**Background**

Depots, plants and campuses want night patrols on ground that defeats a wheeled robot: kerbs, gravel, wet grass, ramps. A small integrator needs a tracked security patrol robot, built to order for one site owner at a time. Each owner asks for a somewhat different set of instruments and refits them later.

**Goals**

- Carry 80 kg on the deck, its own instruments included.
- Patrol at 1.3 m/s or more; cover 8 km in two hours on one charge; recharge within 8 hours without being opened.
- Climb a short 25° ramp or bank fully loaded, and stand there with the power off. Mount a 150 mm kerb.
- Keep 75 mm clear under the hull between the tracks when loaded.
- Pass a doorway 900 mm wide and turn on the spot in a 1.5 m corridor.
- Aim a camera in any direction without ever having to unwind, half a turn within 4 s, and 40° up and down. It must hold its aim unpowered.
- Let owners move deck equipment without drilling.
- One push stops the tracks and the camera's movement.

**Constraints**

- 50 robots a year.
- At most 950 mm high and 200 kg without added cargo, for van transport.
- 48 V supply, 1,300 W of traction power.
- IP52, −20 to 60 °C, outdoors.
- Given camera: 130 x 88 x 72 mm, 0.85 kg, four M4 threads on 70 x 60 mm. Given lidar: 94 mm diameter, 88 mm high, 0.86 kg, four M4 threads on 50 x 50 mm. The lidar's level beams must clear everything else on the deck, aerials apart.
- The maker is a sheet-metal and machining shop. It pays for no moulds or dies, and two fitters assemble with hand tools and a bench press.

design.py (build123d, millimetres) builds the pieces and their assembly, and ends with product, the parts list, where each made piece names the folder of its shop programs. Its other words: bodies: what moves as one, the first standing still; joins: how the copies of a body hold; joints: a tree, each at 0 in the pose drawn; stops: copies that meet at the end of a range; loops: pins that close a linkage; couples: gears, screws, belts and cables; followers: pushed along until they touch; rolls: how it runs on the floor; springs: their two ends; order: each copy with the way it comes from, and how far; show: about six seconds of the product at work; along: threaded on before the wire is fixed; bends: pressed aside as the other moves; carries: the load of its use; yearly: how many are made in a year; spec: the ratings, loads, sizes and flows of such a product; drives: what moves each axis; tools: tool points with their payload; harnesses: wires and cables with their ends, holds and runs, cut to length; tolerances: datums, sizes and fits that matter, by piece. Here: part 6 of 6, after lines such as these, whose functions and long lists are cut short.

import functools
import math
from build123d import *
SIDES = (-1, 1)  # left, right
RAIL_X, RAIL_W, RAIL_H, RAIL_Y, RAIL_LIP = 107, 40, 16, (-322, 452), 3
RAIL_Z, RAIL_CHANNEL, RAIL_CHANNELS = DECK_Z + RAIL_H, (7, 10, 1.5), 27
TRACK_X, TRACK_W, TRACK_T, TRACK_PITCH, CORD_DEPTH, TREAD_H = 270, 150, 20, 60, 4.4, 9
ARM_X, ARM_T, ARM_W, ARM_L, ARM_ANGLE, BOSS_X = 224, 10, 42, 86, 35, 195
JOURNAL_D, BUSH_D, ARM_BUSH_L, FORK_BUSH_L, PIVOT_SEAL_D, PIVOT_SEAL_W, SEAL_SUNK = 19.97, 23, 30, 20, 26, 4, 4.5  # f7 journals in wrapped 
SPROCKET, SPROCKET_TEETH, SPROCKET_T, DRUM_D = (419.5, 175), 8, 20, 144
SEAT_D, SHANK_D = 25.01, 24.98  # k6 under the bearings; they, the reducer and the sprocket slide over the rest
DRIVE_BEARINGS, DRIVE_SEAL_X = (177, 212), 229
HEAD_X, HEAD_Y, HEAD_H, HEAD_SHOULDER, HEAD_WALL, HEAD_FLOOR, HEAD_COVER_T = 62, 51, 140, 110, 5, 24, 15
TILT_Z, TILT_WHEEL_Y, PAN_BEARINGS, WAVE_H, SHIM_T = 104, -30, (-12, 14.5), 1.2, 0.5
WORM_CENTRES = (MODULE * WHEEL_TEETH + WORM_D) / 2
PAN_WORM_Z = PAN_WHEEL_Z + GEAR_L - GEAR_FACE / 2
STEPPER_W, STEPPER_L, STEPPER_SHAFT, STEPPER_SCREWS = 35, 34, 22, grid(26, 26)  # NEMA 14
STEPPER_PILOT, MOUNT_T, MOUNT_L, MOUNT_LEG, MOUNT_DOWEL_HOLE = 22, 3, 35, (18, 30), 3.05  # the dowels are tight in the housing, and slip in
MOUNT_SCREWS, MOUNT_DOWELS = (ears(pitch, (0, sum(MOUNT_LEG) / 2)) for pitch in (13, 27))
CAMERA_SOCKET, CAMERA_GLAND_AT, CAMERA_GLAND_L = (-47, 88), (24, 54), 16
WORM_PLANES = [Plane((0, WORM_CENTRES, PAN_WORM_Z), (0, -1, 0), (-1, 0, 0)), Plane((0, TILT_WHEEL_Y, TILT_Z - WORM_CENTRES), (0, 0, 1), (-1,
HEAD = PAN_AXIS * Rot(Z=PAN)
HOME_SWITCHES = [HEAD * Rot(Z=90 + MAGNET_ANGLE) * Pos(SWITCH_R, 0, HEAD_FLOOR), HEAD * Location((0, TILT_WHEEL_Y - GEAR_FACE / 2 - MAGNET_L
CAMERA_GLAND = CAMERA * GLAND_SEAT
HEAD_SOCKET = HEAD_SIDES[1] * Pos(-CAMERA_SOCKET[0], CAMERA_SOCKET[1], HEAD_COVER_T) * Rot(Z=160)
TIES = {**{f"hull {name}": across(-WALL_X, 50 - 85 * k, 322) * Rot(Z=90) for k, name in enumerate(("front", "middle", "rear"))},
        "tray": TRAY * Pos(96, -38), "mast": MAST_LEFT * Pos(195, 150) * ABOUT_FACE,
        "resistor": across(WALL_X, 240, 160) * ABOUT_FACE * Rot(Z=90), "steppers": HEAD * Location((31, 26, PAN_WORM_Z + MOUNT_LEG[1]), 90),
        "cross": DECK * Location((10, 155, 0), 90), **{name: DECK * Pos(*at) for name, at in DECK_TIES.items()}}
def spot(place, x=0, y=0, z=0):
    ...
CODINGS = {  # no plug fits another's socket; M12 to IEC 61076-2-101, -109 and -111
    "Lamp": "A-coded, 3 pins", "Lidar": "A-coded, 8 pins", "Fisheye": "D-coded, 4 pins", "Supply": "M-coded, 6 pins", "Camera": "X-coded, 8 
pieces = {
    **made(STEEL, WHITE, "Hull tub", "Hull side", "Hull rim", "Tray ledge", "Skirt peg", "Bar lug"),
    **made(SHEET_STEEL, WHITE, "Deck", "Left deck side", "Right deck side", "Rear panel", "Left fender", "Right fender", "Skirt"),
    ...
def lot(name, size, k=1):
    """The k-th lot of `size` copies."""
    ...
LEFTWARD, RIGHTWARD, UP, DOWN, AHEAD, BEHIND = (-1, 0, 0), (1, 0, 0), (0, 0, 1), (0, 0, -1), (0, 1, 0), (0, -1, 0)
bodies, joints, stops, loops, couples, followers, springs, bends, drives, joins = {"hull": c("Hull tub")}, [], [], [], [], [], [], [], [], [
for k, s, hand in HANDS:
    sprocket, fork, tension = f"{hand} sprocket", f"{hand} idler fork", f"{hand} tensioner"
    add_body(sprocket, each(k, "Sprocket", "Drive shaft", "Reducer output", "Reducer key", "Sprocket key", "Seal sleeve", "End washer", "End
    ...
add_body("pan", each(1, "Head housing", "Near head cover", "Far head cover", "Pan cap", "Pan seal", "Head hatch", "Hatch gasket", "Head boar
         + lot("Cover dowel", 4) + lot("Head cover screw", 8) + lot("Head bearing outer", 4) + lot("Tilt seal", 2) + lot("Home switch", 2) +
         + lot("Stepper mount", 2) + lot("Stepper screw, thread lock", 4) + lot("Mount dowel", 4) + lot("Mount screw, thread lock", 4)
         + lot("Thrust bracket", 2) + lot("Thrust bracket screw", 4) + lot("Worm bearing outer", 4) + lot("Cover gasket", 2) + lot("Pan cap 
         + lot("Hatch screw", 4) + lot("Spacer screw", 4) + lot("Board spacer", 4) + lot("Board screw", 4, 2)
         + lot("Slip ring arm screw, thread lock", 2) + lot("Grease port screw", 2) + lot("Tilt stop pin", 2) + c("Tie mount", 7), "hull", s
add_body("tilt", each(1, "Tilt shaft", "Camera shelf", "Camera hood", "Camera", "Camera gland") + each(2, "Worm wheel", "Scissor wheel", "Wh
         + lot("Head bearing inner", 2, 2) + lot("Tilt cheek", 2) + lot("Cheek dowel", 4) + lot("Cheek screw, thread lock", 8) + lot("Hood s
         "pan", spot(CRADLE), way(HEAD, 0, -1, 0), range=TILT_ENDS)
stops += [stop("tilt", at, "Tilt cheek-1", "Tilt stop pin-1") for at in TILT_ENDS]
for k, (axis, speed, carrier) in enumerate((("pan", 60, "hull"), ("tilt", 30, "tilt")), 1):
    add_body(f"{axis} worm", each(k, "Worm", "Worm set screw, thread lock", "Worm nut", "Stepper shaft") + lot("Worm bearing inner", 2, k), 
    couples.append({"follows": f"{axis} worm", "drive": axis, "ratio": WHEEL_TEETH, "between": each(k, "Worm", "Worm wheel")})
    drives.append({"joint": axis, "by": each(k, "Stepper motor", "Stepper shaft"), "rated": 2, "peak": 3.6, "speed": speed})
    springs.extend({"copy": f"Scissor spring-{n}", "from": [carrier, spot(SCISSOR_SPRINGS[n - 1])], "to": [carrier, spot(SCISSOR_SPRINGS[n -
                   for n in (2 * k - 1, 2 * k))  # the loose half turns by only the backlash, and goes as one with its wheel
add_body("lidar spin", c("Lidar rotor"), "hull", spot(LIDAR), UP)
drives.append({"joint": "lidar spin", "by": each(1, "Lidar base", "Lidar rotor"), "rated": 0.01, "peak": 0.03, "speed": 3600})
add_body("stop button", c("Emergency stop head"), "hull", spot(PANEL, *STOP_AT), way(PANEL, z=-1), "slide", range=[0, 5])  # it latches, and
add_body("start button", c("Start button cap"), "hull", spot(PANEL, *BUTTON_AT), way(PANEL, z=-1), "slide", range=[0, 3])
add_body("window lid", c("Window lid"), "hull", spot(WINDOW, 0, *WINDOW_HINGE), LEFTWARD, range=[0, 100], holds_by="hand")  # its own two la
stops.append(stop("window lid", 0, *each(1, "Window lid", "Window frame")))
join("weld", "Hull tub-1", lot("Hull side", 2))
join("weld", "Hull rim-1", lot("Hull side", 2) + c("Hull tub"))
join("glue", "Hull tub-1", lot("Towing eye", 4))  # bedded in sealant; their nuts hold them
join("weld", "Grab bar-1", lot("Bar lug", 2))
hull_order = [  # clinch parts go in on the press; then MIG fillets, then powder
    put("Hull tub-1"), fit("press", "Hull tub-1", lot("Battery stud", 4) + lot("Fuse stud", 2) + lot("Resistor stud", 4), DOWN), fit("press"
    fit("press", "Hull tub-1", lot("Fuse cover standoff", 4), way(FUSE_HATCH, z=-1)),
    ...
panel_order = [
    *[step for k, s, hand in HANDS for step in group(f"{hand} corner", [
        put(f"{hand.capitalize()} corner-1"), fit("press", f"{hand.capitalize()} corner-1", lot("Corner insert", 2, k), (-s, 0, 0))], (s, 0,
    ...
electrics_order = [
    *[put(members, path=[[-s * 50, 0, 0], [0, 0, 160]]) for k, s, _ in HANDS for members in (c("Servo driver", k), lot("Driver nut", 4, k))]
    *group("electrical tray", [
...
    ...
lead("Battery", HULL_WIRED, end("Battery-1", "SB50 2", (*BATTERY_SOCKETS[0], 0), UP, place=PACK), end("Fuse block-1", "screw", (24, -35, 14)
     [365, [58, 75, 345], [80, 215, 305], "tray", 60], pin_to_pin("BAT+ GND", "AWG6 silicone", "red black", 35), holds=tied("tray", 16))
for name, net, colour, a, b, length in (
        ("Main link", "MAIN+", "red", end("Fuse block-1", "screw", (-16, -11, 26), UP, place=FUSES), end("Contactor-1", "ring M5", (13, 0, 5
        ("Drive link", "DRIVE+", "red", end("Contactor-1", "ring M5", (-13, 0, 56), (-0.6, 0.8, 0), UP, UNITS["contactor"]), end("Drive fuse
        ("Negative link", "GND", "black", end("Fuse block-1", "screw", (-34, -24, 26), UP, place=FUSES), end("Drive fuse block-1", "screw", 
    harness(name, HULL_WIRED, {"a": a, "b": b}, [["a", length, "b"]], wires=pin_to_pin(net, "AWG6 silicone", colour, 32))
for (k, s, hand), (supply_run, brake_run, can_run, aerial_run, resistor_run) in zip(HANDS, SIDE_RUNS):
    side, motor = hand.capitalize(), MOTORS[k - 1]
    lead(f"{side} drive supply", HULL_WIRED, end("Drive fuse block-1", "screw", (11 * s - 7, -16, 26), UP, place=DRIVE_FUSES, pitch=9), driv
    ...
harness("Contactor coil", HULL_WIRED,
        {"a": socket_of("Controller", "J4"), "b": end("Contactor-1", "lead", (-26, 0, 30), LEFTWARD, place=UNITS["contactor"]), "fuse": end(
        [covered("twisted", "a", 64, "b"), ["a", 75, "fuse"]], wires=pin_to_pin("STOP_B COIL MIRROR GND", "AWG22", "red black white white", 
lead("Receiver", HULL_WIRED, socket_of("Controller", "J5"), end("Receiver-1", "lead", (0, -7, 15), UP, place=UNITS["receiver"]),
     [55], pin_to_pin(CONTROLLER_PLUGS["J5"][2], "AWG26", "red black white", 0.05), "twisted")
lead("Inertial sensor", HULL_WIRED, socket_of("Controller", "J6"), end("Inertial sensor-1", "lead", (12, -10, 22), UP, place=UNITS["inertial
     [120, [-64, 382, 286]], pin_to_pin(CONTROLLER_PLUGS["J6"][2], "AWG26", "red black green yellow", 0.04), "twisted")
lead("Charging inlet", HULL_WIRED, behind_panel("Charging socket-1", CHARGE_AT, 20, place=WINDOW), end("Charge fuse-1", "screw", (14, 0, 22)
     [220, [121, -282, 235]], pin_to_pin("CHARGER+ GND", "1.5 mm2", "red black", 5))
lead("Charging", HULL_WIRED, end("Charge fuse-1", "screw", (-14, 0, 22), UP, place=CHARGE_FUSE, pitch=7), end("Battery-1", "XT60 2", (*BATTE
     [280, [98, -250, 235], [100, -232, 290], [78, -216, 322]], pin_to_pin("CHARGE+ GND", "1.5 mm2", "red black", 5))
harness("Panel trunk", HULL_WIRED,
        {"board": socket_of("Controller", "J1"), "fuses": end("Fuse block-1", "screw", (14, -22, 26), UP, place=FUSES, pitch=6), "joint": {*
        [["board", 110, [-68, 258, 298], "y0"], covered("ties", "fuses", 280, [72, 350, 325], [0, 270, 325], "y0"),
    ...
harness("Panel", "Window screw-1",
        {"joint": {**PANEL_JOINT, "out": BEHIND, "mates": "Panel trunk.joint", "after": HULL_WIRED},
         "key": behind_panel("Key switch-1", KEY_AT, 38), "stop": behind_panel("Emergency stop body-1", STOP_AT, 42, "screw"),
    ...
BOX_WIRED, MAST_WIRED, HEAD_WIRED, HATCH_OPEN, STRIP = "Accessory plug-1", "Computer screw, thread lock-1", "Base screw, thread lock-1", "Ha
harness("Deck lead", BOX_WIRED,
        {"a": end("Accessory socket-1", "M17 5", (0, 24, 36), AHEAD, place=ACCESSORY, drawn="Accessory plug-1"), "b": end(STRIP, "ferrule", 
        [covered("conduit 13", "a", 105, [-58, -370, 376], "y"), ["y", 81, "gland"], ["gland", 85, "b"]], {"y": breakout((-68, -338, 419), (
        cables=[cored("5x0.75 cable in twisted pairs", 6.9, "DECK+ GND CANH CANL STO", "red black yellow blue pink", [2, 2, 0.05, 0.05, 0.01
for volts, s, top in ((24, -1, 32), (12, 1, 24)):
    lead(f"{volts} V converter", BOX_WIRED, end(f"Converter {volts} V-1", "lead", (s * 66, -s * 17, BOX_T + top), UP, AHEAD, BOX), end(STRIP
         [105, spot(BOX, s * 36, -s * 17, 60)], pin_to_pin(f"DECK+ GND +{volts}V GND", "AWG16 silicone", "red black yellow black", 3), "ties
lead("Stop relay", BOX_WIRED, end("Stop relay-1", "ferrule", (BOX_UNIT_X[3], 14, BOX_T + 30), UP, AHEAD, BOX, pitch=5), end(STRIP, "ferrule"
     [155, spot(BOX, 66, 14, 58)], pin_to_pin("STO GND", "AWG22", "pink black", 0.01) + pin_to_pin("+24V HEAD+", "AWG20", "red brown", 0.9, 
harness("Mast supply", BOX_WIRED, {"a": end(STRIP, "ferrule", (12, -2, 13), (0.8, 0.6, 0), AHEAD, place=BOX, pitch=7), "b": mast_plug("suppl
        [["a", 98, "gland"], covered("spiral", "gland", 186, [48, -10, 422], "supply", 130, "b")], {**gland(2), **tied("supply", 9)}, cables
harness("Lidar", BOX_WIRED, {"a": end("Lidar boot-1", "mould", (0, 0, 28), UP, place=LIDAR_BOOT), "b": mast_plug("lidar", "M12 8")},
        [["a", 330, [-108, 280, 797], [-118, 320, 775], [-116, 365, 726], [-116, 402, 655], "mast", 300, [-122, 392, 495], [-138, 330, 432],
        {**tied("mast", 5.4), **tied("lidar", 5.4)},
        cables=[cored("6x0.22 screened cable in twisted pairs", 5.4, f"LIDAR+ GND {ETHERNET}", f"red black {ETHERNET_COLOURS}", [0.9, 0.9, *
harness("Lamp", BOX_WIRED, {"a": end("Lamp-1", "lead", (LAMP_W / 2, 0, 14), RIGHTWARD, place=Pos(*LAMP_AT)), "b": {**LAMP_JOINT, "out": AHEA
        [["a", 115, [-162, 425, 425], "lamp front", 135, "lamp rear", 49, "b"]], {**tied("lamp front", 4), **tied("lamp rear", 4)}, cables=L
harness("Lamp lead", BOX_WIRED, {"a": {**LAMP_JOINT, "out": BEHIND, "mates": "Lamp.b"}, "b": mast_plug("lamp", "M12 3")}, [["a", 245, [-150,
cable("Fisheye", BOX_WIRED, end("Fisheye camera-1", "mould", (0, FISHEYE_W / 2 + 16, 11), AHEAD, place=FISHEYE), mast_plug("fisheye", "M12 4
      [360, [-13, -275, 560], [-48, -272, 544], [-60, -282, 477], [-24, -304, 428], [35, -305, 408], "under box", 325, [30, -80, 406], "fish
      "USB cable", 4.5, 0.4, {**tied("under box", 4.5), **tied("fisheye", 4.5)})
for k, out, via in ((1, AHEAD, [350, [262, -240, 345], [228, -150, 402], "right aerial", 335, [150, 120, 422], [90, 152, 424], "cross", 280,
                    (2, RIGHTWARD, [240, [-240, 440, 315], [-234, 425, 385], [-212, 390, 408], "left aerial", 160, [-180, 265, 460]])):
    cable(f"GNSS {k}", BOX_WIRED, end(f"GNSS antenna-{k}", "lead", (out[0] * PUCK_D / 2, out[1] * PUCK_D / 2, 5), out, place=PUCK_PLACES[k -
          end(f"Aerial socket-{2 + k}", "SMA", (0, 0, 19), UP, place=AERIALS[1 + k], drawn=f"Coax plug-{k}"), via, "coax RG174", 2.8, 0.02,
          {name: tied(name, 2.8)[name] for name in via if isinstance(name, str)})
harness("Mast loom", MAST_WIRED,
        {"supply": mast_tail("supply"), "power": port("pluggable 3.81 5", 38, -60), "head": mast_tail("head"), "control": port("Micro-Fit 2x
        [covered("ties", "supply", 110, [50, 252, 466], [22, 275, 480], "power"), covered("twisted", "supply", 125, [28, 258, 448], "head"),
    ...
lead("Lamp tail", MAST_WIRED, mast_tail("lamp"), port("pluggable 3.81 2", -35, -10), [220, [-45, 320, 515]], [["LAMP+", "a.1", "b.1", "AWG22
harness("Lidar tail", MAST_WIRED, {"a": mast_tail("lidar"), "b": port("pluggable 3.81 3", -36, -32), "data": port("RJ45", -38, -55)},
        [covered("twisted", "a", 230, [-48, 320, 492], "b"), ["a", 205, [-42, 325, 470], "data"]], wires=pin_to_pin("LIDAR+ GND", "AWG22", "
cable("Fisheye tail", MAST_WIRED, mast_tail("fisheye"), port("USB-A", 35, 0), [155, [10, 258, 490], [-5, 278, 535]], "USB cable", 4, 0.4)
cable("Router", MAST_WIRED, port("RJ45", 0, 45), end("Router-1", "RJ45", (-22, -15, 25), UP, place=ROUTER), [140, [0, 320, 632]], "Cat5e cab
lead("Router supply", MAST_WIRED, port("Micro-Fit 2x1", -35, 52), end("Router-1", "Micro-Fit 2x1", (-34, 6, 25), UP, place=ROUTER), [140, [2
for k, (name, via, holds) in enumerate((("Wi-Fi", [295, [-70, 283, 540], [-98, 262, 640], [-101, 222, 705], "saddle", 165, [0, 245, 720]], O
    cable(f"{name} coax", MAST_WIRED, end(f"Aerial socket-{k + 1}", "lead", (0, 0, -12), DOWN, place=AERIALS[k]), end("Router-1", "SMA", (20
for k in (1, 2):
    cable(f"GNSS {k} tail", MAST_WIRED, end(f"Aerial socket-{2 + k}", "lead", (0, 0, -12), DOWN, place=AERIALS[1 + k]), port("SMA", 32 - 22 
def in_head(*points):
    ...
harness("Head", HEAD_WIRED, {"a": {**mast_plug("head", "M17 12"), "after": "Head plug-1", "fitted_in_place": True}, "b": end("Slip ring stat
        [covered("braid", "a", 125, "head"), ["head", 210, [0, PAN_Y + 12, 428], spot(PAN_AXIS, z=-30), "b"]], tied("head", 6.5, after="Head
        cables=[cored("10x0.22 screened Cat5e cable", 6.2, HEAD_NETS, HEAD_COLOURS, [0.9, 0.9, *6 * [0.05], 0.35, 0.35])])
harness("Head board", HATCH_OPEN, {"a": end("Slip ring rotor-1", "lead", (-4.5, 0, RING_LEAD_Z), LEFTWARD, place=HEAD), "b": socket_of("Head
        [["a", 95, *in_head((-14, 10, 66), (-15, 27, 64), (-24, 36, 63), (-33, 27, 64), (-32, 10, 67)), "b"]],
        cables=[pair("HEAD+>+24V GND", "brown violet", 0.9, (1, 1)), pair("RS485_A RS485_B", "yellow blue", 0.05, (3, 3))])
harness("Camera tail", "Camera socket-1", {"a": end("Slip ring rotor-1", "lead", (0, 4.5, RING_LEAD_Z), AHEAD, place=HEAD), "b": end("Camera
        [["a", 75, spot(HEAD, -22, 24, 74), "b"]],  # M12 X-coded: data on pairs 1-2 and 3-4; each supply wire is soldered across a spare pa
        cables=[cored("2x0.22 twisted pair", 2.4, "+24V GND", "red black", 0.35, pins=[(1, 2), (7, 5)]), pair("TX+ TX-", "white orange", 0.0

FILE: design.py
for k, (axis, at, out, motor_run, home_run) in enumerate((
        ("Pan", (48, WORM_CENTRES - STEPPER_W / 2, PAN_WORM_Z), BEHIND,
         [72, *in_head((50, 7, 60), (49, 18, 80)), "steppers", 130, *in_head((0, 28, 81), (-21, 32, 90), (-25, 33, 112), (-34, 26, 106))], [90, *in_head((-38, -2, 30))]),
        ("Tilt", (48, TILT_WHEEL_Y, TILT_Z - WORM_CENTRES + STEPPER_W / 2), UP,
         [76, *in_head((48, -14, 98), (48, 12, 86)), "steppers", 135, *in_head((0, 14, 81), (-21, 8, 90), (-25, 8, 114), (-34, 3, 107))], [115, *in_head((-34, -42, 118))])), 1):
    lead(f"{axis} motor", HATCH_OPEN, end(f"Stepper motor-{k}", "lead", at, out, place=HEAD), {**socket_of("Head", f"J{1 + k}"), "keyed": "by the colour of its housing"},
         motor_run, pin_to_pin(HEAD_PLUGS[f"J{1 + k}"][2], "AWG26", "black green red blue", 0.8), "twisted", tied("steppers", 2.3, at=spot(TIES["steppers"], -1.2 * SIDES[k - 1], 0, 6.2)))
    lead(f"{axis} home", HATCH_OPEN, end(f"Home switch-{k}", "lead", (0, -10, 2), BEHIND, place=HOME_SWITCHES[k - 1]), {**socket_of("Head", f"J{3 + k}"), "keyed": "by the colour of its housing"},
         home_run, pin_to_pin(HEAD_PLUGS[f"J{3 + k}"][2], "AWG28", "red black white", 0.01), "twisted")
cable("Camera", BOX_WIRED, end("Camera gland-1", "mould", (0, 0, CAMERA_GLAND_L), UP, place=CAMERA_GLAND),
      end("Camera socket-1", "M12 8", (-22, 0, 25), LEFTWARD, place=HEAD_SOCKET, drawn="Camera plug-1", keyed=CODINGS["Camera"]),
      [425, [-156, -38, 718], [-176, -8, 650], [-145, 22, 598]], "Cat5e robot cable", 6.5, 0.35)

product = {
    "name": "Tracked security patrol robot",
    "yearly": 50,
    "pieces": pieces,
    "bodies": bodies,
    "joins": joins,
    "joints": joints,
    "stops": stops,
    "loops": loops,
    "couples": couples,
    "followers": followers,
    "springs": springs,
    "bends": bends,
    "drives": drives,
    "rolls": {"along": AHEAD, "wheels": []},  # it rolls on its tracks, which run round; no wheel touches the floor
    "tools": [{"on": "Payload rail-1", "at": [-RAIL_X, 0, RAIL_Z], "payload_kg": 80}],
    "carries": [{"on": lot("Payload rail", 2), "newtons": 785}],
    "tolerances": {
        "Drive shaft": {"features": [{"at": [0, SEAT_D / 2, x + 7], "size": [-0.008, 0.005], "ra": 0.8} for x in DRIVE_BEARINGS]},  # 25 k6
        **{name: {"features": [{"at": [0, JOURNAL_D / 2, ARM_X + 2], "size": [-0.01, 0.01], "ra": 0.4}]} for name in ("Arm pivot", "Fork pivot")},  # 20 f7
        "Stepper mount": {"features": [{"at": at, "size": "H7", "position": 0.03} for at in [(0, 0, MOUNT_T / 2), *[(*p, 3 - MOUNT_L) for p in MOUNT_DOWELS]]]},
        "Head housing": {"features": [{"at": spot(plane.location, *p, 2 - HEAD_X), "size": "H7", "position": 0.03} for plane in WORM_PLANES for p in MOUNT_DOWELS]}},
    "order": order,
    "harnesses": harnesses,
    "show": [
        {"move": {"roll": SPROCKET_TEETH * TRACK_PITCH, "left sprocket": 360, "right sprocket": 360, "pan": 82, "lidar spin": 240}, "seconds": 2.5},
        {"move": {"pan": -100, "tilt": 35, "lidar spin": 430}, "seconds": 2},
        {"move": {"pan": 0, "tilt": -20, "lidar spin": 575}, "seconds": 1.5}],
    "spec": {"size": [778, 1023, None], "grams": 160000, "volts": 48, "watts": 1300, "ip": 52, "use": "vehicle, outdoor", "celsius": [-20, 60]},
}
